**Hand-over: T-handle ratchet wrench for the fleet workshops**

I visited a chain of van and bus workshops. Their fitters reach small screws at the bottom of deep wells and behind pipework, and carry three tools for it. They want one: a long, reversible T-handle ratchet wrench for their 1/4-inch sockets. They and their dealers would take 8,000 a year.

What it has to do:

- Reach a screw 400 mm down a well 35 mm wide, with the drive in line with the handle, and spin it.
- Work as a long lever with the drive at right angles, and at any angle between. The drive stays where it is put.
- Get round obstacles: the end turns at least 85 degrees to either side of the handle and stays there with a socket on. The drive then stands at least 60 mm beside the handle.
- Gain a click within 8 degrees of handle swing.
- In corners, let the grip reach 140 mm to one side.
- Measure at most 25 mm from the tip of the drive to the back of the head.
- Lie in a tray 520 by 200 mm, and weigh at most 500 g.

Loads: 15 N m in daily work, for 50,000 strokes. The standard's proof torque for this drive size is 62 N m; they want it both as a lever and as a T-handle. No part of the tool may come off under a 100 N pull on the grip or on a jammed socket.

Drive: ISO 1174-1, size 6.3. That is 6.26 to 6.35 mm across flats, at most 7.5 mm long, with the socket catch 4 mm from the shoulder. A socket must not drop off in the well.

Surroundings: oil, sweat, damp vans. It must wipe clean.

Price: our works cost has to stay under 25 euros. Processes and suppliers are open.

---

## What the hand does to it

The same 62 N m arrives in two ways. As a lever, the force acts at the grip, 438 mm from the drive: 62 / 0.438 = 141 N, or 34 N at 15 N m. As a T-handle, the torque twists the whole length. With the grip pushed to one side, it also bends the bar inside its hub.

## Getting round corners and down the well

| Question | Option | At the brief's limits | Result |
|---|---|---|---|
| End of the handle | Head swivels directly on the shaft | Drive axis stays on the joint: no set-over | Out |
| | Link with two parallel joints, 75.5 mm apart | 75.5 × sin 96° = 75 mm, held | Chosen |
| Grip | Fixed bar, centred for spinning | 140 mm on either side needs 280 mm; tray is 200 mm | Out |
| | Sliding bar, 180 mm | 90 + 77.8 = 168 mm to one side | Chosen |
| Head angle | Notches | Fixed steps only | Out |
| | Friction between fork arms | Any angle; needs a slit link | Chosen |
| Ratchet | 60 teeth | 6° + 2.4° of play = 8.4° | Out |
| | 72 teeth | 5° + 2.4° = 7.4° | Chosen |

The 2.4° is the play as a T-handle if the clamped arms hold the ring still on its pins: 1° of backlash at the pawl, about 0.65° from 0.05 mm of play at the link's tongue and 0.75° from the bar's 0.1 mm in the hub, taken both ways. Twice the play at tongue and bar would be cheaper to machine, but a click would then take up to 5° + 1° + 1.3° + 1.5° = 8.8°. As a lever the tongue gives 0.55° and the bar nothing: 5° + 1° + 0.55° = 6.6°.

The shaft is 10 mm round. As a lever, the rod is weakest at the 5.2 mm spring hole near the hinge: 48.6 N m / 91 mm³ = 534 MPa. An 8 mm shaft would see about 1,180 MPa there, which leaves little below the steel's yield of about 1,450 MPa. A 12 mm shaft adds some 90 g and breaks the mass limit. The fork is the widest part to enter the well, at 31 mm.

## A bar that slides but stays in

The 9.5 mm bar runs in a 9.6 mm cross bore. A sprung plunger sits behind it in the shaft. Its round pip drops into a middle groove for spinning. Near either end the bar narrows to 6.8 mm, the plunger follows, and its side overlaps the knob's square shoulder by 0.75 mm, or 0.4 mm between the rounded edges. That stops the bar.

The price is the neck. With the bar fully out, the neck lies in the middle of the hub and carries about half the torque: 31 N m / 30.9 mm³ = 1,000 MPa, below the steel's yield of about 1,450 MPa. An 8.5 mm bar would save some 18 g, but with the same overlap at the knob its neck would be 5.8 mm and see 31 N m / 19.2 mm³ = 1,600 MPa.

## Two joints that hold themselves

At the hinge, a 5 mm ball pressed with 48 N drops into notches 24° apart in the tongue's round end. It holds 48 × 7.45 × tan 23.4° = 155 N mm. I estimate the link and head weigh in with 52 N mm, and a socket adds less than that again.

At the head, a ball in the fork's crotch would have nothing to bite on: as the head turns, the ring, the selector and its screw all pass there. So the link is slit lengthwise, and an M5 screw draws its halves together until the arms squeeze the ring. Set to 0.6 N m it pulls about 0.6 / (0.2 × 0.005) = 600 N. It also keys the two halves against sliding on each other.

Two 3.82 mm pins carry the head. At 62 N m each takes 62,000 / 21.9 = 2.8 kN, or 250 MPa in shear.

## 72 fine teeth at 62 N m

A 72-tooth ring has teeth only 0.3 mm high, so one or two cannot carry the load. The pawl is a segment with five teeth at each end, sliding on a flat of the core. The tooth flanks lean so that the ring pushes it almost square onto that flat: 62,000 / 8.05 / cos 42° = 10.4 kN, shared by five teeth.

A selector on the back shifts the pawl by 1.4 mm from one end to the other. A heart-shaped wire between selector and pawl pulls 28° off the flat's normal, so the pawl slides home while friction stays below tan 28° = 0.53.

The core's flange closes the ring below and the selector closes it above. One M3 shoulder screw ties them together, with 0.3 mm of end play in all. The head is 22.2 mm high.

## A hard square with a socket catch

The square's size is given. At 62 N m, fully plastic, it carries 62,000 / (6.3³ / 3) = 744 MPa in shear against about 837 MPa. So the core is hardened right through, to 48 HRC. A 3 mm ball holds the socket. Rather than upset the hard rim over it, I press in a soft sleeve with a lip.

## Making 8,000 a year under 25 euros

Turning the shaft from 18 mm bar would start with 756 g of steel for a 250 g piece. The cost aim therefore decides for forging. It also favours a selector pressed to shape, and one alloy steel for the pieces that carry the torque.

| Pieces | Material | Process | What it asks of the shape |
|---|---|---|---|
| Shaft, link | 42CrMo4, chromed | Drop forged, machined, hardened | One parting, gentle steps, stock on machined faces |
| Crossbar | 42CrMo4, chromed | Turned from bar, hardened | Radii in necks and groove |
| Ring | 42CrMo4, chromed | Turned, teeth broached, hardened | Teeth run right through |
| Core | 42CrMo4, blackened | Cold formed, turned, milled, hardened | No undercut, radii at the square's root |
| Pawl | 42CrMo4 | Metal injection moulded, hardened | Thin walls, a flat face |
| Selector | Sintered steel, blackened | Pressed, sintered, hardened | Few levels, sloped ribs |
| Screws, plunger | 42CrMo4, blackened | Cold headed, hardened; threads rolled | Modest heads |
| Pivot pins | 42CrMo4, chromed | Cold headed, hardened, ground | A head as depth stop |
| Ball sleeve | C10C, blackened | Cold headed, pierced | Lead-in |
| Springs | Spring steel | Coiled or bent | Closed ends on the coils |

Bought: balls of 5, 3 and 2.5 mm.

## Order of assembly

1. Spring, ball and sleeve into the square.
2. Greased core into the ring from below; then detent spring and ball, pawl, heart-shaped spring, selector and its screw.
3. Head between the fork arms; press in both pins, fit the clamp screw.
4. Hinge spring and ball into the shaft, then the link and the hinge screw.
5. Bar spring and plunger through the hub's end. Hold them down with a thin rod until the crossbar's knob covers the plunger's rim.

All three screws get thread locker.

## Check against the brief

| Target | Verdict |
|---|---|
| Well 400 deep, 35 wide | Met: 448 mm below the bar, 31 mm wide |
| Drive in line to right angle | Met: 143° either side of in line |
| Drive stays put | To be tested; depends on the clamp screw's setting |
| End turns 85°, holds | Met: 97°, last notch at 96° |
| Set-over 60 mm | Met: 75 mm at the 96° notch |
| Click within 8° | Met by the drawn sizes as a lever: 6.6°, or 7.2° with the pins' play. Not yet shown as a T-handle: 5° + 2.4° = 7.4°, at the cost of closer machining, but the pins' 0.13 mm of play in the ring adds about 0.6° and leaves no margin unless the clamped arms hold the ring against the ratchet's drag, which has to be worked out; to be measured on chromed pieces, as the plating eats into the tongue's 0.05 mm of play |
| Grip 140 mm to one side | Met: 168 mm |
| Head 25 mm | Met: 22.2 mm |
| Tray 520 × 200 | Met: 463 × 180 mm |
| 500 g | Met as modelled: 452 g, before what the thicker link adds; to be weighed again with it |
| 15 N m, 50,000 strokes | To be tested, above all the slit link and clamp screw |
| 62 N m as a lever | To be tested: the square's flats yield locally from about 43 N m and sooner at the catch's hole, the ring and the slit link have little margin, and the clevis ears bend too; the stresses at that hole and in the ears, at the hinge screw's 7 mm head bore, have to be worked out before release |
| 62 N m as a T-handle | Missed: the slit link begins to yield near 50 N m by estimate |
| 100 N pull | To be tested; the M3 screw sees 100 / 5 = 20 MPa |
| ISO 1174-1 drive | Met as drawn: 6.3 mm across flats (6.26 to 6.35), catch at 4 mm, 7.5 mm long; that is the most allowed, so the length needs a minus-only tolerance |
| Socket stays on | To be tested: ball 0.8 mm proud, 4.4 N behind it |
| Oil, sweat, damp | To be tested: chrome outside, blackened steel, grease on the teeth; wiping clean too, as the link's 0.8 mm slit and the hinge's slot can hold dirt |
| 25 euros | Not costed; served by forging, the sintered selector and the common steel, but the works cost at 8,000 a year must be worked out before release |

The T-handle's shortfall in strength is the price of a head that holds any angle. The fitters need that strength, so the link must be thicker along its slit; how much has to be worked out, as it adds weight and makes the halves harder for the clamp screw to draw together. The model that follows still has the thinner link, and must not be released before it is changed. Two smaller trade-offs: no hinge notch falls at exactly 90°, and the square has to be held while the selector is thrown. The sleeve's press fit in a milled, hardened hole also needs a trial.

design.py (build123d, millimetres) builds the pieces and their assembly, and ends with product, the parts list, where each made piece names the folder of its shop programs. Its other words: bodies: what moves as one, the first standing still; joins: how the copies of a body hold; joints: a tree, each at 0 in the pose drawn; stops: copies that meet at the end of a range; followers: pushed along until they touch; springs: their two ends; order: each copy with the way it comes from, and how far; show: about six seconds of the product at work; stands: false if it is held, hung or bolted down; yearly: how many are made in a year; spec: the ratings, loads, sizes and flows of such a product.

FILE: design.py
"""T-handle wrench, 1/4 inch drive: sliding crossbar, hinged link and a swivelling 72-tooth ratchet head."""

from math import acos, asin, atan2, cos, degrees, hypot, radians, sin, sqrt, tan

from build123d import *


BAR_SHIFT, LINK_ANGLE, HEAD_TILT = -14, 48, 7

# Shaft: along X from the hub's end face
SHAFT_D, HINGE_X = 10, 373
HUB_D, HUB_L, HUB_CONE, HUB_EDGE = 18, 18, 6, 0.6
BAR_X, BAR_BORE, BAR_SINK, MOUTH_D, MOUTH_CHAMFER = 10, 9.6, 12.5, 8, 0.5
MOUTH_DEPTH = 4  # it steps down to the plunger's hole before the cross bore
CLEVIS_D, CLEVIS_T, CLEVIS_L, CLEVIS_CONE = 18, 11, 9.5, 7.5
SLOT_W, SLOT_FLOOR, SLOT_R = 6.55, 6.2, 1
CLEVIS_EDGE, FORK_EDGE = 1.2, 0.8

# Crossbar: along Z from its middle
BAR_D, BAR_L, BAR_CHAMFER = 9.5, 180, 0.8
KNOB_L, KNOB_EDGE, NECK_D, NECK_L, TAPER_L, NECK_R = 10, 0.2, 6.8, 2.5, 6.5, 0.5
GROOVE_R, GROOVE_DEPTH = 2, 0.7

# Link: along X from the hinge axis
LINK_L, SHANK_D = 75.5, 10
COLLAR_D, COLLAR_END, COLLAR_CONE = 11, 9, 3.5
TONGUE_W, TONGUE_R, CHEEK_END, CHEEK_R = 6.5, 5.25, 8.2, 2.2
BASE_D, BASE_START, BASE_END, BASE_CONE = 14.5, 45.5, 58, 5
FORK_W, FORK_T, FORK_FLARE, FORK_R = 31, 10.5, 11, 15
CROTCH_R, FORK_GAP, PAD_BLEND = 12.6, 23.6, 6
SLIT_W, SLIT_END = 0.8, 22
SAW_D, SAW_OFFSET = 40, 17  # the slit ends in the saw's arc
CLAMP_X = 52.5

# Shoulder screws: the hinge screw's shoulder passes both shear planes; the clamp screw's ends at the slit, where its thread takes over
FIT, RUN_OUT = 0.1, 0.9  # a shoulder's play in its bore, and the room before the tapped hole
JOINT_BORE, HEAD_BORE, HINGE_SEAT, KEY = 5, 7, 5.5, 3
CLAMP_SEAT, CLAMP_BORE = 3.7, 5.3  # the clamp screw's head and shoulder lie in the far half
HINGE_SCREW = {"head": 6.8, "height": 3, "socket": 1.8, "shoulder": JOINT_BORE - FIT, "plain": 10, "m": 4, "pitch": 0.7, "length": 14.3}  # its shank
CLAMP_SCREW = {**HINGE_SCREW, "shoulder": CLAMP_BORE - FIT, "plain": 3, "m": 5, "pitch": 0.8, "length": 10.6}

# Detents of crossbar and hinge
PLUNGER_HOLE, PLUNGER_L, PLUNGER_EDGE, PIP_H = 4.5, 5, 0.15, 0.6
HINGE_BALL_D, BALL_PLAY, DRILL_POINT = 5, 0.2, 118
NOTCHES, NOTCH_PITCH, NOTCH_DEPTH = 9, 24, 0.3
BAR_SPRING = {"wire": 0.6, "outer": 4.1, "active_coils": 9, "free_length": 12.3, "fitted_length": 9}
HINGE_SPRING = {"wire": 0.9, "outer": 4.8, "active_coils": 6, "free_length": 12.1, "fitted_length": 9.5}

# Ring: about Z, the pivots on Y
RING_D, RING_END_D, RING_H = 24.2, 22, 11
RECESS_D, RECESS_DEPTH, TEETH_CHAMFER = 20.8, 1.3, 0.5  # in both faces
STEP_D, STEP_DEPTH = 18.6, 0.7  # room for the pawl spring above the teeth
PIN_HEAD_D, PIN_SINK_D = 4.5, 4.7
PIN_D, PIN_HOLE, PIN_CHAMFER, PIN_HEAD_H = 3.82, 3.8, 0.25, 0.6  # pressed into the fork until its head seats
PIN_L, SEAT_D, SEAT_DEPTH, SEAT_R = 5.4, 3.95, 2, 0.5
TEETH, TIP_R, ROOT_R, GAP_MOUTH, GAP_FLOOR = 72, 7.9, 8.2, 4.4, 0.5  # a gap's widths in degrees

# Core, in the ring's frame
PLAY, END_PLAY, GREASE = 0.2, 0.1, 0.03
FLANGE_T, NECK_H, CORE_NECK_D = 1.5, 1, 10
CORE_TOP, FLAT_X, FLAT_R, PAWL_FLOOR = 3.6, 2.4, 0.5, -3.5
TRACK_R, TRACK_W, TRACK_FLOOR = 6.8, 3, 1.2  # the curved slot whose ends stop the selector's lug
SQUARE, SQUARE_L, SQUARE_CORNERS, SQUARE_CHAMFER, SQUARE_ROOT = 6.3, 7.5, 8.3, 0.8, 0.2  # ISO 1174-1 drive square 6.3
SOCKET_BALL_D, SOCKET_BALL_AT = 3, 4  # from the shoulder, to ISO 1174-1
SOCKET_HOLE, SOCKET_STEP, SOCKET_SEAT_D, SOCKET_SEAT_DEPTH = 3.7, 2.1, 2.8, 5.3
SLEEVE_D, SLEEVE_BORE, SLEEVE_LEAD, LIP_D, LIP_T, LIP_CONE = 3.78, 3.25, 0.3, 2.8, 0.15, 0.5  # pressed in down to the step
SOCKET_SPRING = {"wire": 0.35, "outer": 2.6, "active_coils": 4, "free_length": 4.8}

# Pawl and its heart-shaped spring
PAWL_SHIFT, PAWL_NOSE, PAWL_TEETH, BACKLASH = 0.7, 7, (35, 40, 45, 50, 55), 1  # teeth and backlash in degrees
EYE_X, EYE_D, EYE_DEPTH, FUNNEL_D, FUNNEL_DEPTH = 3.8, 1.2, 4.5, 1.8, 3.2  # the legs bear below the funnel, at the pawl's mid height
WIRE_D, LEG_L, LEG_R, LEG_Y, LEAD_L, LOBE_R = 0.4, 3.6, 0.8, 0.25, 2, 1.5
LOBE_START, LOBE_END, POINT_START = 15, 125, 255  # headings of the wire

# Selector, its detent and its screw
DISC_TOP, RIB_TOP, RIBS, RIB_START, RIB_W, RIB_DRAFT, RIB_SLOPE, BOSS_D, SCREW_BORE = 6.5, 7.9, 3, -15, 3.2, 10, 1.4, 11, 7.8
THROW, LUG_R, LUG_D, LUG_L, LUG_RAMP = 50, 6.6, 2, 2.6, 1.7
PAD_D, PAD_OFFSET, PAD_GAP, SELECTOR_HOLE = 6, 1.2, 0.15, 4.4  # the pad under the disc
SELECTOR_BALL_D, DETENT_R, DETENT_FLOOR, DIMPLE_SLOPE, OVERTHROW = 2.5, 3.5, -4, 20, 2
SELECTOR_SPRING = {"wire": 0.4, "outer": 2.4, "active_coils": 9, "free_length": 9.1}
LOBES_D, LOBES_ROOT = 2.8, 2.05  # ISO 10664 six-lobe socket 10
SELECTOR_SCREW = {"head": 7, "height": 1.3, "socket": 1.5, "shoulder": SELECTOR_HOLE - FIT, "plain": DISC_TOP + END_PLAY - CORE_TOP,
                  "m": 3, "pitch": 0.5, "length": 8}  # its shank
THREAD_DEPTH, RELIEF_D, RELIEF_DEPTH = 6.5, 3.3, 0.8  # in the core; the relief takes the thread's run-out

# Places that follow from the sizes
TOOTH_PITCH = 360 / TEETH
RECESS_Z = RING_H / 2 - RECESS_DEPTH
DISC_D, DISC_Z = RECESS_D - PLAY, RECESS_Z + END_PLAY
FLANGE_Z = -DISC_Z - FLANGE_T
SQUARE_Z = FLANGE_Z - NECK_H
SQUARE_END = SQUARE_Z - SQUARE_L
SOCKET_BALL_Z = SQUARE_Z - SOCKET_BALL_AT
SOCKET_BALL_X = SQUARE / 2 - LIP_T - sqrt(SOCKET_BALL_D**2 - LIP_D**2) / 2
HINGE_TAP_Y, CLAMP_TAP_Y = HINGE_SCREW["plain"] + RUN_OUT - HINGE_SEAT, -SLIT_W / 2
JOURNAL_R, PAWL_BACK = TIP_R - FIT / 2, FLAT_X + GREASE
PAD_Z, WIRE_Z = CORE_TOP + PAD_GAP, (CORE_TOP + DISC_Z) / 2
TRACK_END = THROW - degrees(acos((LUG_R**2 + TRACK_R**2 - (TRACK_W - LUG_D) ** 2 / 4) / (2 * LUG_R * TRACK_R)))
DIMPLE_R = 2 * DETENT_R * sin(radians(THROW + OVERTHROW) / 2)  # the two dimples meet in a ridge at mid travel
DIMPLE_DEPTH = DIMPLE_R * tan(radians(DIMPLE_SLOPE))
DETENT_HOLE = SELECTOR_BALL_D + FIT
DETENT_Z = PAD_Z + DIMPLE_DEPTH - SELECTOR_BALL_D / 2 / cos(radians(DIMPLE_SLOPE)) - DETENT_R * radians(OVERTHROW) * tan(radians(DIMPLE_SLOPE))
NOTCH_R = TONGUE_R - NOTCH_DEPTH + HINGE_BALL_D / 2
NOTCH_END = NOTCH_PITCH * (NOTCHES - 1) / 2
SAW_X = SLIT_END + sqrt((SAW_D / 2) ** 2 - (SAW_OFFSET - SHANK_D / 2) ** 2)
PLUNGER_D, PLUNGER_X = PLUNGER_HOLE - FIT, BAR_X + BAR_D / 2
HINGE_BALL_X, HINGE_BALL_HOLE = HINGE_X - NOTCH_R, HINGE_BALL_D + BALL_PLAY


def polar(r, angle):
    return Vector(r * cos(radians(angle)), r * sin(radians(angle)))


def nest(ball_d, spring):
    """From a ball's centre to the end of the spring that it sits in."""
    return sqrt(ball_d**2 - (spring["outer"] - 2 * spring["wire"]) ** 2) / 2


def spring_hole(hole_d, spring):
    """From a spring's free end to the end of the hole's full diameter; the spring sits in the drill's point."""
    return spring["fitted_length"] - (hole_d - spring["outer"]) / 2 / tan(radians(DRILL_POINT / 2))


SOCKET_SPRING["fitted_length"] = round(SOCKET_SEAT_DEPTH - SQUARE / 2 + SOCKET_BALL_X - nest(SOCKET_BALL_D, SOCKET_SPRING), 2)
SELECTOR_SPRING["fitted_length"] = round(DETENT_Z - nest(SELECTOR_BALL_D, SELECTOR_SPRING) - DETENT_FLOOR, 2)
BAR_SPRING_X, HINGE_SPRING_X = PLUNGER_X + PLUNGER_L, HINGE_BALL_X - nest(HINGE_BALL_D, HINGE_SPRING)
BAR_HOLE_END, HINGE_HOLE_END = BAR_SPRING_X + spring_hole(PLUNGER_HOLE, BAR_SPRING), HINGE_SPRING_X - spring_hole(HINGE_BALL_HOLE, HINGE_SPRING)
EYE, LUG = Vector(EYE_X, -PAWL_SHIFT), polar(LUG_R, 180 + THROW)
LEGS = EYE + (LUG - EYE).normalized() * sqrt((EYE_D - WIRE_D) ** 2 / 4 - LEG_Y**2)
HEART_L = (LEGS - LUG).length

# Half sections of the round shapes: (along the axis, radius, corner radius)
SHAFT_SECTION = [
    (0, 0), (0, HUB_D / 2, HUB_EDGE), (HUB_L, HUB_D / 2, 2), (HUB_L + HUB_CONE, SHAFT_D / 2, 10),
    (HINGE_X - CLEVIS_L - CLEVIS_CONE, SHAFT_D / 2, 10), (HINGE_X - CLEVIS_L, CLEVIS_D / 2, 3),
    (HINGE_X + CLEVIS_T, CLEVIS_D / 2), (HINGE_X + CLEVIS_T, 0)]
LINK_SECTION = [
    (-COLLAR_D, 0), (-COLLAR_D, COLLAR_D / 2), (COLLAR_END, COLLAR_D / 2, 3), (COLLAR_END + COLLAR_CONE, SHANK_D / 2, 8),
    (BASE_START - BASE_CONE, SHANK_D / 2, 3), (BASE_START, BASE_D / 2, 1.5), (BASE_END, BASE_D / 2, 3),
    (BASE_END + FORK_FLARE, FORK_W / 2, FORK_R), (LINK_L + FORK_T, FORK_W / 2), (LINK_L + FORK_T, 0)]
KNOB_Z = BAR_L / 2 - KNOB_L
BAR_END = [
    (BAR_L / 2, BAR_D / 2 - BAR_CHAMFER), (BAR_L / 2 - BAR_CHAMFER, BAR_D / 2), (KNOB_Z, BAR_D / 2, KNOB_EDGE), (KNOB_Z, NECK_D / 2, NECK_R),
    (KNOB_Z - NECK_L, NECK_D / 2, 2), (KNOB_Z - NECK_L - TAPER_L, BAR_D / 2)]
CORE_SECTION = [
    (CORE_TOP, 0), (CORE_TOP, JOURNAL_R, 0.3), (-DISC_Z, JOURNAL_R, FLAT_R), (-DISC_Z, DISC_D / 2), (FLANGE_Z, DISC_D / 2, 0.4),
    (FLANGE_Z, CORE_NECK_D / 2 + NECK_H / 2), (SQUARE_Z, CORE_NECK_D / 2), (SQUARE_Z, SQUARE_CORNERS / 2),
    (SQUARE_END + SQUARE_CHAMFER, SQUARE_CORNERS / 2), (SQUARE_END, SQUARE / 2 - 0.2), (SQUARE_END, 0)]
PIN_SECTION = [
    (0, 0), (0, PIN_HEAD_D / 2, 0.2), (PIN_HEAD_H, PIN_HEAD_D / 2), (PIN_HEAD_H, PIN_D / 2),
    (PIN_L - PIN_CHAMFER, PIN_D / 2), (PIN_L, PIN_D / 2 - PIN_CHAMFER), (PIN_L, 0)]
SLEEVE_SECTION = [
    (0, LIP_D / 2), (0, SLEEVE_D / 2), (SLEEVE_LEAD - SOCKET_STEP, SLEEVE_D / 2), (-SOCKET_STEP, SLEEVE_D / 2 - SLEEVE_LEAD / 4),
    (-SOCKET_STEP, SLEEVE_BORE / 2), (-LIP_CONE, SLEEVE_BORE / 2), (-LIP_T, LIP_D / 2)]
PIP_R = sqrt(GROOVE_R**2 - (GROOVE_R - PIP_H) ** 2)
UP, DOWN = (Align.CENTER, Align.CENTER, Align.MIN), (Align.CENTER, Align.CENTER, Align.MAX)


def outline(corners):
    """A closed outline; a third number rounds its corner."""
    with BuildSketch() as sketch:
        Polygon(*[corner[:2] for corner in corners], align=None)
        for corner in corners:
            if len(corner) == 3:
                fillet(sketch.vertices().sort_by_distance((*corner[:2], 0))[0], corner[2])
    return sketch.sketch


def turned(section, axis=Axis.Z):
    """The solid of revolution of a half section."""
    with BuildPart() as body:
        with BuildSketch(Plane.ZX if axis == Axis.Z else Plane.XY):
            add(outline(section))
        revolve(axis=axis)
    return body.part


def drilled(start, end, d):
    """A drilled hole along X, with its point."""
    point = d / 2 / tan(radians(DRILL_POINT / 2)) * (1 if end > start else -1)
    return turned([(start, 0), (start, d / 2), (end, d / 2), (end + point, 0)], Axis.X)


def flattened(section, start, centre, thickness, edge):
    """A round shape with two flats from start on, which close in a half round about centre."""
    with BuildPart() as body:
        add(turned(section, Axis.X))
        with BuildSketch(Plane.XZ):
            with Locations((start, 0)):
                Rectangle(centre - start + 2 * thickness, 2 * FORK_W, align=(Align.MIN, Align.CENTER))
            with Locations(((start + centre) / 2, 0)):
                SlotCenterToCenter(centre - start, thickness, mode=Mode.SUBTRACT)
        extrude(amount=FORK_W, both=True, mode=Mode.SUBTRACT)
        along_flats = body.faces().filter_by(Plane.XY).edges().filter_by(lambda e: e.center().X < centre - 0.1)
        round_end = body.edges().filter_by(lambda e: e.center().X > centre + 0.1 and abs(e.center().Y) > 0.1)
        fillet(along_flats + round_end, edge)
    return body.part


def shaft_forging():
    return flattened(SHAFT_SECTION, HINGE_X / 2, HINGE_X, CLEVIS_T, CLEVIS_EDGE)


def link_forging():
    return flattened(LINK_SECTION, LINK_L / 2, LINK_L, FORK_T, FORK_EDGE)


def make_shaft():
    with BuildPart() as shaft:
        add(shaft_forging())
        with Locations(Plane.XZ * Pos(BAR_X, 0, HUB_D / 2), Plane.ZX * Pos(0, BAR_X, HUB_D / 2)):
            CounterSinkHole(BAR_BORE / 2, BAR_SINK / 2, HUB_D / 2, 90)
        with Locations(Plane.ZY):
            CounterSinkHole(MOUTH_D / 2, MOUTH_D / 2 + MOUTH_CHAMFER, MOUTH_DEPTH, 90)
        add(drilled(0, BAR_HOLE_END, PLUNGER_HOLE), mode=Mode.SUBTRACT)
        with BuildSketch():
            with Locations((HINGE_X - SLOT_FLOOR, 0)):
                RectangleRounded(2 * CLEVIS_T, SLOT_W, SLOT_R, align=(Align.MIN, Align.CENTER))
        extrude(amount=CLEVIS_T, both=True, mode=Mode.SUBTRACT)
        add(drilled(HINGE_X, HINGE_HOLE_END, HINGE_BALL_HOLE), mode=Mode.SUBTRACT)
        with Locations(Plane.XZ * Pos(HINGE_X, 0, CLEVIS_D / 2)):
            CounterBoreHole(JOINT_BORE / 2, HEAD_BORE / 2, CLEVIS_D / 2 - HINGE_SEAT, CLEVIS_D / 2 + HINGE_TAP_Y)
            Hole(HINGE_SCREW["m"] / 2)  # tapped in the far ear
    return shaft.part


def make_crossbar():
    """The plunger centres it in the groove, and stops it at the square shoulder of either knob."""
    with BuildPart() as bar:
        add(turned([(BAR_L / 2, 0), *BAR_END, *[(-z, *rest) for z, *rest in BAR_END[::-1]], (-BAR_L / 2, 0)]))
        Torus(BAR_D / 2 - GROOVE_DEPTH + GROOVE_R, GROOVE_R, mode=Mode.SUBTRACT)
    return bar.part


def make_bar_plunger():
    """Its pip drops into the bar's groove; in a neck its straight side stands in the way of the knob."""
    r = PLUNGER_D / 2
    with BuildPart() as plunger:
        with BuildSketch(Plane.ZX):
            with BuildLine():
                pip = RadiusArc((0, 0), (PIP_H, PIP_R), GROOVE_R)
                Polyline(pip @ 1, (PIP_H, r), (PLUNGER_L, r), (PLUNGER_L, 0), pip @ 0)
            make_face()
        revolve(axis=Axis.Z)
        fillet(plunger.edges().filter_by(GeomType.CIRCLE).group_by(SortBy.RADIUS)[-1], PLUNGER_EDGE)
    return plunger.part


def fork_opening(stock=0):
    with BuildSketch() as opening:
        with Locations((LINK_L + CROTCH_R, 0)):
            SlotCenterToCenter(2 * CROTCH_R, 2 * (CROTCH_R - stock))
            Rectangle(5 * CROTCH_R, FORK_GAP - 2 * stock, mode=Mode.INTERSECT)
        fillet(opening.vertices().filter_by_position(Axis.X, LINK_L - CROTCH_R + 2, LINK_L), PAD_BLEND)
    return opening.sketch


def tongue_end():
    """What is cut from the tongue's end, seen along the hinge."""
    with BuildSketch() as waste:
        with Locations((polar(NOTCH_R, 180 - NOTCH_END).X, 0)):
            Rectangle(2 * COLLAR_D, 2 * COLLAR_D, align=(Align.MAX, Align.CENTER))
        Circle(TONGUE_R, mode=Mode.SUBTRACT)
        with PolarLocations(NOTCH_R, NOTCHES, 180 - NOTCH_END, 2 * NOTCH_END, endpoint=True):
            Circle(HINGE_BALL_D / 2)
    return waste.sketch


def make_link():
    """The clamp screw, set to about 0.6 N m, narrows the slit, so that the fork's pads squeeze the ring; it also keys the halves together."""
    with BuildPart() as link:
        add(link_forging())
        extrude(fork_opening(), FORK_T, both=True, mode=Mode.SUBTRACT)
        with BuildSketch():
            with Locations((CHEEK_END - COLLAR_D, TONGUE_W / 2 + COLLAR_D / 2)):
                RectangleRounded(2 * COLLAR_D, COLLAR_D, CHEEK_R)
            mirror(about=Plane.XZ)
        extrude(amount=COLLAR_D, both=True, mode=Mode.SUBTRACT)
        with BuildSketch(Plane.XZ):
            add(tongue_end())
            Circle(JOINT_BORE / 2)
        extrude(amount=FORK_W, both=True, mode=Mode.SUBTRACT)
        with Locations(Plane.XZ * Pos(LINK_L, 0, FORK_W / 2), Plane.ZX * Pos(0, LINK_L, FORK_W / 2)):
            CounterBoreHole(PIN_HOLE / 2, PIN_SINK_D / 2, PIN_HEAD_H, FORK_W / 2)
        with BuildSketch(Plane.XZ):
            with Locations(*[((SAW_X + LINK_L) / 2, side * SAW_OFFSET) for side in (1, -1)]):
                SlotCenterToCenter(LINK_L - SAW_X, SAW_D)
        extrude(amount=SLIT_W / 2, both=True, mode=Mode.SUBTRACT)
        with Locations(Plane.ZX * Pos(0, CLAMP_X, BASE_D / 2)):
            CounterBoreHole(CLAMP_BORE / 2, HEAD_BORE / 2, BASE_D / 2 - CLAMP_SEAT, BASE_D / 2 - CLAMP_TAP_Y)
            Hole(CLAMP_SCREW["m"] / 2)  # tapped in the near half
    return link.part


def tooth_gap(angle):
    """The four corners of one gap in the ring's teeth."""
    corners = ((TIP_R, -GAP_MOUTH), (ROOT_R, -GAP_FLOOR), (ROOT_R, GAP_FLOOR), (TIP_R, GAP_MOUTH))
    return [polar(r, angle + width / 2) for r, width in corners]


def pawl_tooth(angle):
    """Fills a gap but for the backlash, on the driving flank."""
    start, end = angle - GAP_MOUTH / 2 + BACKLASH, angle + GAP_MOUTH / 2
    tip_r = TIP_R + (ROOT_R - TIP_R) * (end - start) / (GAP_MOUTH - GAP_FLOOR)
    return [corner - (0, PAWL_SHIFT) for corner in (polar(TIP_R, start), polar(tip_r, (start + end) / 2), polar(TIP_R, end))]


def ring_teeth():
    return [corner for k in range(TEETH) for corner in tooth_gap(k * TOOTH_PITCH)]

def make_ring():
    with BuildPart() as ring:
        with BuildSketch(Plane.XZ):
            with BuildLine():
                barrel = ThreePointArc((RING_END_D / 2, -RING_H / 2), (RING_D / 2, 0), (RING_END_D / 2, RING_H / 2))
                Polyline(barrel @ 1, (0, RING_H / 2), (0, -RING_H / 2), barrel @ 0)
            make_face()
        revolve(axis=Axis.Z)
        Box(2 * RING_D, FORK_GAP, 2 * RING_H, mode=Mode.INTERSECT)
        with Locations((0, 0, RING_H / 2), (0, 0, -RING_H / 2)):
            Hole(RECESS_D / 2, RECESS_DEPTH)
        with Locations((0, 0, RECESS_Z)):
            Hole(STEP_D / 2, STEP_DEPTH)
        with Locations(Plane.YX.offset(RECESS_Z)):
            CounterSinkHole(TIP_R - PLAY, TIP_R + TEETH_CHAMFER, RECESS_Z, 90)
        with BuildSketch():
            Polygon(*ring_teeth(), align=None)
        extrude(amount=RING_H, both=True, mode=Mode.SUBTRACT)
        with Locations(Plane.XZ.offset(FORK_GAP / 2), Plane.ZX.offset(FORK_GAP / 2)):
            add(turned([(0, 0), (0, SEAT_D / 2), (-SEAT_DEPTH, SEAT_D / 2, SEAT_R), (-SEAT_DEPTH, 0)]), mode=Mode.SUBTRACT)
    return ring.part


def make_core():
    with BuildPart() as track:
        with BuildSketch(Plane.XY.offset(TRACK_FLOOR)):
            SlotArc(Edge.make_circle(TRACK_R, start_angle=180 - TRACK_END, end_angle=180 + TRACK_END), TRACK_W)
        extrude(amount=CORE_TOP)
        fillet(track.edges().group_by(Axis.Z)[0], FLAT_R)
    with BuildPart() as core:
        add(turned(CORE_SECTION))
        for side in range(0, 360, 90):
            with BuildSketch(Plane.XZ.rotated((0, 0, side))):
                with Locations((SQUARE / 2, SQUARE_Z)):
                    RectangleRounded(SQUARE, 2 * SQUARE_L, SQUARE_ROOT, align=(Align.MIN, Align.MAX))
            extrude(amount=SQUARE, both=True, mode=Mode.SUBTRACT)
        with BuildSketch(Plane.XZ):
            with Locations((FLAT_X, PAWL_FLOOR)):
                RectangleRounded(2 * TIP_R, RING_H, FLAT_R, align=(Align.MIN, Align.MIN))
        extrude(amount=TIP_R, both=True, mode=Mode.SUBTRACT)
        add(track, mode=Mode.SUBTRACT)
        with Locations((-DETENT_R, 0, CORE_TOP)):
            Hole(DETENT_HOLE / 2, CORE_TOP - DETENT_FLOOR)
        with Locations((0, 0, CORE_TOP)):
            CounterBoreHole(SELECTOR_SCREW["m"] / 2, RELIEF_D / 2, RELIEF_DEPTH, THREAD_DEPTH)
        with Locations(Plane.YZ * Pos(0, SOCKET_BALL_Z, SQUARE / 2)):
            CounterBoreHole(SOCKET_SEAT_D / 2, SOCKET_HOLE / 2, SOCKET_STEP, SOCKET_SEAT_DEPTH)
    return core.part


def make_ball_sleeve():
    """Its lip keeps the socket ball in, so that the square needs no soft rim and is hard right through."""
    return turned(SLEEVE_SECTION)


def make_pawl():
    """Slides on the core's flat and wedges with the teeth of one end; their driving flanks lie about parallel to its back."""
    teeth = [corner for angle in PAWL_TEETH for corner in pawl_tooth(angle)]
    with BuildPart() as pawl:
        with BuildSketch(Plane.XY.offset(PAWL_FLOOR + GREASE)):
            with BuildLine():
                Polyline(*teeth, (PAWL_BACK, teeth[-1].Y))
                mirror(about=Plane.XZ)
                Line((PAWL_BACK, teeth[-1].Y), (PAWL_BACK, -teeth[-1].Y))
                ThreePointArc(teeth[0], (PAWL_NOSE, 0), (teeth[0].X, -teeth[0].Y))
            make_face()
        extrude(amount=CORE_TOP - PAWL_FLOOR - GREASE)
        chamfer(pawl.edges().group_by(Axis.X)[0].sort_by(Axis.Z)[0], FLAT_R)
        with Locations((EYE_X, 0, CORE_TOP)):
            Hole(EYE_D / 2, EYE_DEPTH)
            Cone(EYE_D / 2, FUNNEL_D / 2, FUNNEL_DEPTH, align=DOWN, mode=Mode.SUBTRACT)
    return pawl.part


def heart_side():
    """Radius of the heart's side and length of the straight that bring the wire round the lug, HEART_L from its legs."""
    chord = lambda start, end: polar(1, end - 90) - polar(1, start - 90)
    lobe_end = Vector(0, LEG_Y) + polar(LEG_R + LEAD_L, LOBE_START) + chord(LOBE_START, LOBE_END) * LOBE_R
    gap = Vector(-HEART_L, 0) + polar((LUG_D + WIRE_D) / 2, POINT_START - 90) - lobe_end
    side, straight = chord(LOBE_END, POINT_START), polar(1, POINT_START)
    return gap.cross(straight).Z / side.cross(straight).Z, side.cross(gap).Z / side.cross(straight).Z


def make_pawl_spring():
    """Stretched between pawl and lug, it pulls the pawl onto the flat and, 28 degrees off its normal, into the teeth on the lug's side."""
    side_r, straight = heart_side()
    with BuildPart() as spring:
        with BuildLine() as path:
            leg = Line((0, LEG_Y, -LEG_R - LEG_L), (0, LEG_Y, -LEG_R))
            knee = TangentArc(leg @ 1, Vector(0, LEG_Y) + polar(LEG_R, LOBE_START), tangent=(0, 0, 1))
            lead = PolarLine(knee @ 1, LEAD_L, LOBE_START)
            lobe = JernArc(lead @ 1, lead % 1, LOBE_R, LOBE_END - LOBE_START)
            side = JernArc(lobe @ 1, lobe % 1, side_r, POINT_START - LOBE_END)
            flank = PolarLine(side @ 1, straight, POINT_START)
            JernArc(flank @ 1, flank % 1, (LUG_D + WIRE_D) / 2, 270 - POINT_START)
        with BuildSketch(Plane(leg @ 0)):
            Circle(WIRE_D / 2)
        sweep(path=path.wire())
        mirror(about=Plane.XZ)
    return spring.part


def make_selector():
    """Its pad holds the pawl down and has two dimples, whose slopes let the ball throw the lug against either end of its track."""
    with BuildPart() as selector:
        with BuildSketch(Plane.XY.offset(DISC_TOP)):
            Circle(BOSS_D / 2)
            with PolarLocations(0, RIBS, RIB_START):
                Rectangle(DISC_D, RIB_W, align=(Align.MIN, Align.CENTER))
        extrude(amount=RIB_TOP - DISC_TOP, taper=RIB_DRAFT)
        with BuildSketch(Plane.XY.offset(RIB_TOP)):
            Circle(SCREW_BORE / 2)
        extrude(amount=DISC_TOP - RIB_TOP, taper=RIB_DRAFT, mode=Mode.SUBTRACT)
        add(turned([(DISC_TOP, 0), (DISC_TOP, DISC_D / 2 - 0.2), (RIB_TOP, DISC_D / 2 - RIB_SLOPE), (RIB_TOP, 0)]), mode=Mode.INTERSECT)
        with Locations((0, 0, DISC_Z)):
            Cylinder(DISC_D / 2, DISC_TOP - DISC_Z, align=UP)
        with BuildSketch(Plane.XY.offset(PAD_Z)):
            SlotCenterPoint((-PAD_OFFSET / 2, 0), (0, 0), PAD_D)
        extrude(amount=DISC_Z - PAD_Z, taper=-RIB_DRAFT)
        with Locations(*[polar(DETENT_R, 180 + side * (THROW + OVERTHROW)) + (0, 0, PAD_Z) for side in (1, -1)]):
            Cone(DIMPLE_R, 0, DIMPLE_DEPTH, align=UP, mode=Mode.SUBTRACT)
        Hole(SELECTOR_HOLE / 2)
        with Locations((-LUG_R, 0, DISC_Z)):
            Cylinder(LUG_D / 2, LUG_L, align=DOWN)
        with BuildSketch(Plane.XZ):  # the ramp picks up the point of the slack heart and stretches it as the disc goes in
            with Locations((-LUG_R - LUG_D / 2 + LUG_RAMP, DISC_Z - LUG_L)):
                Polygon((0, 0), (-LUG_D, LUG_D), (-LUG_D, 0), align=None)
        extrude(amount=LUG_D, both=True, mode=Mode.SUBTRACT)
    return selector.part


def six_lobes():
    with BuildSketch() as lobes:
        with BuildLine():
            for k in range(0, 360, 60):
                mid = (3 * LOBES_D + LOBES_ROOT) / 8
                ThreePointArc(polar(mid, k - 11), polar(LOBES_D / 2, k), polar(mid, k + 11))
                ThreePointArc(polar(mid, k + 11), polar(LOBES_ROOT / 2, k + 30), polar(mid, k + 49))
        make_face()
    return lobes.sketch


def hexagon():
    return RegularPolygon(KEY / 2, 6, major_radius=False)


def screw(size, socket):
    """A shoulder screw, its round head standing on z = 0."""
    head, shoulder, r, tip = size["head"] / 2, size["shoulder"] / 2, size["m"] / 2, -size["length"]
    with BuildPart() as body:
        add(turned([(size["height"], 0), (size["height"], head, 0.3), (0, head), (0, shoulder), (-size["plain"], shoulder),
                    (-size["plain"], r), (tip + r / 5, r), (tip, r - r / 5), (tip, 0)]))
        with BuildSketch(Plane.XY.offset(size["height"])):
            add(socket)
        extrude(amount=-size["socket"], mode=Mode.SUBTRACT)
    return body.part


def make_selector_screw():
    return screw(SELECTOR_SCREW, six_lobes())


def make_hinge_screw():
    return screw(HINGE_SCREW, hexagon())


def make_clamp_screw():
    return screw(CLAMP_SCREW, hexagon())


def make_pivot_pin():
    return turned(PIN_SECTION)


def coil(spring):
    with BuildPart() as tube:
        Cylinder(spring["outer"] / 2, spring["fitted_length"], align=UP)
        Hole(spring["outer"] / 2 - spring["wire"])
    return tube.part


def make_bar_spring():
    return coil(BAR_SPRING)


def make_hinge_spring():
    return coil(HINGE_SPRING)


def make_socket_spring():
    return coil(SOCKET_SPRING)


def make_selector_spring():
    return coil(SELECTOR_SPRING)


def make_ball(d):
    with BuildPart() as ball:
        Sphere(d / 2)
    return ball.part


SHAFT = Location((0, 0, HUB_D / 2))
LINK = SHAFT * Location((HINGE_X, 0, 0), (0, -LINK_ANGLE, 0))
FORK = LINK * Location((LINK_L, 0, 0))
HEAD = FORK * Location((0, 0, 0), (0, -HEAD_TILT, 0))
SOCKET = HEAD * Location((0, 0, SOCKET_BALL_Z))
DETENT = HEAD * Location((-DETENT_R, 0, 0))
HEART = HEAD * Location(LEGS + (0, 0, WIRE_Z), (0, 0, degrees(atan2((LEGS - LUG).Y, (LEGS - LUG).X))))

if __name__ == "__main__":
    pin = make_pivot_pin()
    assembly = Compound(children=[
        SHAFT * make_shaft(),  # Shaft-1
        SHAFT * Location((BAR_X, BAR_SHIFT, 0), (90, 0, 0)) * make_crossbar(),  # Crossbar-1
        SHAFT * Location((PLUNGER_X, 0, 0), (0, 90, 0)) * make_bar_plunger(),  # Bar plunger-1
        SHAFT * Location((BAR_SPRING_X, 0, 0), (0, 90, 0)) * make_bar_spring(),  # Bar spring-1
        SHAFT * Location((HINGE_BALL_X, 0, 0)) * make_ball(HINGE_BALL_D),  # Hinge ball-1
        SHAFT * Location((HINGE_SPRING_X, 0, 0), (0, -90, 0)) * make_hinge_spring(),  # Hinge spring-1
        SHAFT * Location((HINGE_X, -HINGE_SEAT, 0), (90, 0, 0)) * make_hinge_screw(),  # Hinge screw-1
        LINK * make_link(),  # Link-1
        LINK * Location((CLAMP_X, CLAMP_SEAT, 0), (-90, 0, 0)) * make_clamp_screw(),  # Clamp screw-1
        *[HEAD * Location((0, side * FORK_W / 2, 0), (side * 90, 0, 0)) * pin for side in (-1, 1)],  # Pivot pin
        HEAD * make_ring(),  # Ring-1
        HEAD * make_core(),  # Core-1
        SOCKET * Location((SOCKET_BALL_X, 0, 0)) * make_ball(SOCKET_BALL_D),  # Socket ball-1
        SOCKET * Location((SQUARE / 2 - SOCKET_SEAT_DEPTH, 0, 0), (0, 90, 0)) * make_socket_spring(),  # Socket spring-1
        SOCKET * Location((SQUARE / 2, 0, 0), (0, 90, 0)) * make_ball_sleeve(),  # Ball sleeve-1
        DETENT * Location((0, 0, DETENT_FLOOR)) * make_selector_spring(),  # Selector spring-1
        DETENT * Location((0, 0, DETENT_Z)) * make_ball(SELECTOR_BALL_D),  # Selector ball-1
        HEAD * Location((0, -PAWL_SHIFT, 0)) * make_pawl(),  # Pawl-1
        HEART * make_pawl_spring(),  # Pawl spring-1
        HEAD * Location((0, 0, 0), (0, 0, THROW)) * make_selector(),  # Selector-1
        HEAD * Location((0, 0, CORE_TOP + SELECTOR_SCREW["plain"])) * make_selector_screw(),  # Selector screw-1
    ])


def at(frame, *point):
    return list((frame * Pos(*point)).position)


def way(frame, *direction):
    return list((frame * Pos(*direction)).position - frame.position)


def made(name, material, finish, **more):
    return {name: {"folder": name.lower().replace(" ", "_"), "material": material, "finish": finish, **more}}


def thread(male, size, start, end):
    return [{"male": male, "d": size["m"], "pitch": size["pitch"], "from": start, "to": end}]


def rolled(size):
    return thread(True, size, [0, 0, -size["plain"] - size["pitch"]], [0, 0, -size["length"]])


def joint(name, kind, on, frame, point, axis, **more):
    return {"name": name, "type": kind, "on": on, "moves": name, "at": at(frame, *point), "axis": way(frame, *axis), **more}


ALLOY = "alloy steel 42CrMo4"
BLACK = "blackened steel"
FOLD = 180 - degrees(atan2(CLEVIS_T / 2, SLOT_FLOOR) + asin(COLLAR_D / 2 / hypot(CLEVIS_T / 2, SLOT_FLOOR)))
CROTCH_X = sqrt(CROTCH_R**2 - SQUARE**2 / 4)
SWIVEL = 180 - degrees(atan2(FORK_T / 2, CROTCH_X) + asin(SQUARE / 2 / hypot(FORK_T / 2, CROTCH_X)))
NECK_DEPTH, SLIDE = (BAR_D - NECK_D) / 2, KNOB_Z - PLUNGER_D / 2
BALL_PUSH = SOCKET_BALL_X - (SQUARE / 2 - SOCKET_STEP + sqrt(SOCKET_BALL_D**2 - SOCKET_SEAT_D**2) / 2)

product = {
    "name": "T-handle wrench with swivelling ratchet, 1/4 inch drive",
    "yearly": 8000,
    "pieces": {
        **made("Shaft", ALLOY, "chrome", threads=thread(False, HINGE_SCREW, [HINGE_X, HINGE_TAP_Y, 0], [HINGE_X, CLEVIS_D / 2, 0])),
        **made("Crossbar", ALLOY, "chrome"),
        **made("Bar plunger", ALLOY, BLACK),
        **made("Link", ALLOY, "chrome", threads=thread(False, CLAMP_SCREW, [CLAMP_X, CLAMP_TAP_Y, 0], [CLAMP_X, -BASE_D / 2, 0])),
        **made("Ring", ALLOY, "chrome"),
        **made("Pivot pin", ALLOY, "chrome"),
        **made("Core", ALLOY, BLACK, threads=thread(False, SELECTOR_SCREW, [0, 0, CORE_TOP - RELIEF_DEPTH], [0, 0, CORE_TOP - THREAD_DEPTH])),
        **made("Ball sleeve", "cold-heading steel C10C", BLACK),
        **made("Pawl", ALLOY, "steel"),
        **made("Selector", "sintered steel", BLACK),
        **made("Hinge screw", ALLOY, BLACK, threads=rolled(HINGE_SCREW)),
        **made("Clamp screw", ALLOY, BLACK, threads=rolled(CLAMP_SCREW)),
        **made("Selector screw", ALLOY, BLACK, threads=rolled(SELECTOR_SCREW)),
        **made("Pawl spring", "spring steel", "steel", flexible=True),
        **made("Bar spring", "spring steel", "steel"),
        **made("Hinge spring", "spring steel", "steel"),
        **made("Socket spring", "spring steel", "steel"),
        **made("Selector spring", "spring steel", "steel"),
        "Hinge ball": {"bought": f"BALL {HINGE_BALL_D}"},
        "Socket ball": {"bought": f"BALL {SOCKET_BALL_D}"},
        "Selector ball": {"bought": f"BALL {SELECTOR_BALL_D}"},
    },
    "bodies": {
        "shaft": ["Shaft-1", "Hinge screw-1", "Bar spring-1", "Hinge spring-1"],
        "bar": ["Crossbar-1"],
        "bar plunger": ["Bar plunger-1"],
        "link": ["Link-1", "Clamp screw-1", "Pivot pin-1", "Pivot pin-2"],
        "hinge ball": ["Hinge ball-1"],
        "head": ["Ring-1"],
        "square": ["Core-1", "Ball sleeve-1", "Selector screw-1", "Socket spring-1", "Selector spring-1"],
        "socket ball": ["Socket ball-1"],
        "selector ball": ["Selector ball-1"],
        "pawl": ["Pawl-1", "Pawl spring-1"],  # the spring's legs swivel in the pawl's eye
        "selector": ["Selector-1"],
    },
    "joins": [
        ["Pivot pin-1", "Link-1", "press"], ["Pivot pin-2", "Link-1", "press"], ["Ball sleeve-1", "Core-1", "press"],
        # Thread locker on all three screws; the hinge screw is only snug, so that the ears leave the tongue free.
        ["Hinge screw-1", "Shaft-1", "glue"], ["Clamp screw-1", "Link-1", "glue"], ["Selector screw-1", "Core-1", "glue"],
    ],
    "joints": [
        # The bar's travel ends where the plunger has dropped into a neck and its side meets the knob.
        joint("bar", "slide", "shaft", SHAFT, (BAR_X, 0, 0), (0, 1, 0), range=[-SLIDE - BAR_SHIFT, SLIDE - BAR_SHIFT], holds_by=["Bar plunger-1", "Crossbar-1"]),
        joint("bar plunger", "slide", "shaft", SHAFT, (PLUNGER_X, 0, 0), (-1, 0, 0), range=[0, NECK_DEPTH]),
        joint("link", "hinge", "shaft", LINK, (0, 0, 0), (0, -1, 0), range=[-FOLD - LINK_ANGLE, FOLD - LINK_ANGLE], holds_by=["Hinge ball-1", "Link-1"]),
        joint("hinge ball", "slide", "shaft", SHAFT, (HINGE_BALL_X, 0, 0), (1, 0, 0), range=[-NOTCH_DEPTH, 0]),
        joint("head", "hinge", "link", HEAD, (0, 0, 0), (0, -1, 0), range=[90 - HEAD_TILT - SWIVEL, 90 - HEAD_TILT + SWIVEL], holds_by=["Link-1", "Ring-1"]),
        joint("square", "hinge", "head", HEAD, (0, 0, 0), (0, 0, -1)),  # free this way only, and the other way once the selector is thrown
        joint("socket ball", "slide", "square", SOCKET, (SOCKET_BALL_X, 0, 0), (-1, 0, 0), range=[0, BALL_PUSH]),
        # The pawl's stroke in this setting; thrown over, the selector draws it on to twice PAWL_SHIFT, where its other end meshes
        joint("pawl", "slide", "square", HEAD, (FLAT_X, 0, 0), (0, 1, 0), range=[0, PAWL_SHIFT]),
        joint("selector", "hinge", "square", HEAD, (0, 0, DISC_Z), (0, 0, -1), range=[0, 2 * THROW], holds_by=["Selector ball-1", "Selector-1"]),
        joint("selector ball", "slide", "square", DETENT, (0, 0, DETENT_Z), (0, 0, 1), range=[PAD_Z - SELECTOR_BALL_D / 2 - DETENT_Z, 0]),
    ],
    "stops": [
        *[{"joint": "link", "at": end - LINK_ANGLE, "between": ["Link-1", "Shaft-1"]} for end in (-FOLD, FOLD)],
        *[{"joint": "head", "at": 90 - HEAD_TILT + end, "between": ["Core-1", "Link-1"]} for end in (-SWIVEL, SWIVEL)],
        *[{"joint": "selector", "at": end, "between": ["Selector-1", "Core-1"]} for end in (0, 2 * THROW)],
        *[{"joint": "socket ball", "at": end, "between": ["Socket ball-1", stop]} for end, stop in ((0, "Ball sleeve-1"), (BALL_PUSH, "Core-1"))],
    ],

    "followers": [
        {"joint": "bar plunger", "between": ["Bar plunger-1", "Crossbar-1"], "toward": 1},
        {"joint": "selector ball", "between": ["Selector ball-1", "Selector-1"], "toward": 1},
        {"joint": "hinge ball", "between": ["Hinge ball-1", "Link-1"], "toward": 1},
        {"joint": "pawl", "between": ["Pawl-1", "Ring-1"], "toward": -1},  # toward 1 in the selector's other setting
    ],
    "springs": [
        {"copy": "Bar spring-1", "from": ["bar plunger", at(SHAFT, BAR_SPRING_X, 0, 0)], "to": ["shaft", at(SHAFT, BAR_HOLE_END, 0, 0)]},
        {"copy": "Hinge spring-1", "from": ["hinge ball", at(SHAFT, HINGE_SPRING_X, 0, 0)], "to": ["shaft", at(SHAFT, HINGE_HOLE_END, 0, 0)]},
        {"copy": "Socket spring-1", "from": ["square", at(SOCKET, SQUARE / 2 - SOCKET_SEAT_DEPTH, 0, 0)],
         "to": ["socket ball", at(SOCKET, SOCKET_BALL_X - nest(SOCKET_BALL_D, SOCKET_SPRING), 0, 0)]},
        {"copy": "Selector spring-1", "from": ["square", at(DETENT, 0, 0, DETENT_FLOOR)],
         "to": ["selector ball", at(DETENT, 0, 0, DETENT_Z - nest(SELECTOR_BALL_D, SELECTOR_SPRING))]},
        # The heart is a tension spring, 1.1 mm shorter free than fitted: it pulls with 1.7 N, and with 3.7 N over centre.
        {"copy": "Pawl spring-1", "from": ["pawl", at(HEART, 0, LEG_Y, -LEG_R - LEG_L)], "to": ["selector", at(HEART, -HEART_L - (LUG_D + WIRE_D) / 2, 0, 0)]},
    ],
    "order": [
        {"group": "square", "steps": [
            {"put": ["Core-1"]},
            *[{"put": [copy], "from": way(SOCKET, 1, 0, 0), "travel": 15} for copy in ("Socket spring-1", "Socket ball-1", "Ball sleeve-1")]]},
        {"group": "head", "steps": [
            {"put": ["Ring-1"]},
            {"put": ["@square"], "from": way(HEAD, 0, 0, -1), "travel": 15},
            *[{"put": [copy], "from": way(HEAD, 0, 0, 1), "travel": 15}
              for copy in ("Selector spring-1", "Selector ball-1", "Pawl-1", "Pawl spring-1", "Selector-1", "Selector screw-1")]]},
        {"group": "link", "steps": [
            {"put": ["Link-1"]},
            {"put": ["@head"], "from": way(FORK, 1, 0, 0), "travel": 30},
            {"put": ["Pivot pin-1"], "from": [0, -1, 0], "travel": 10},
            {"put": ["Pivot pin-2"], "from": [0, 1, 0], "travel": 10},
            {"put": ["Clamp screw-1"], "from": [0, 1, 0], "travel": 25}]},
        {"put": ["Shaft-1"]},
        {"put": ["Hinge spring-1"], "from": [1, 0, 0], "travel": 30},
        {"put": ["Hinge ball-1"], "from": [1, 0, 0], "travel": 20},
        {"put": ["@link"], "from": [1, 0, 0], "travel": 25},
        {"put": ["Hinge screw-1"], "from": [0, -1, 0], "travel": 30},
        {"put": ["Bar spring-1"], "from": [-1, 0, 0], "travel": 35},
        {"put": ["Bar plunger-1"], "from": [-1, 0, 0], "travel": 25},
        {"put": ["Crossbar-1"], "from": [0, -1, 0], "travel": 100},  # while a rod through the hub's mouth holds the plunger down until the knob covers its rim
    ],
    "show": [
        {"move": {"link": -LINK_ANGLE, "head": 90 - HEAD_TILT, "bar": -BAR_SHIFT}, "seconds": 1.2},
        {"move": {"square": 270}, "seconds": 2, "steady": True},
        {"move": {"bar": SLIDE - BAR_SHIFT, "link": 2 * NOTCH_PITCH, "head": -HEAD_TILT}, "seconds": 1.5},
        {"move": {"bar": 0, "link": 0, "head": 0}, "seconds": 1.3},
    ],
    "stands": False,
    "spec": {"size": [None, BAR_L, None], "grams": 452, "loads": [{"joint": "square", "newton_metres": 62}]},  # the standard's proof torque; it works at 15 N m
}
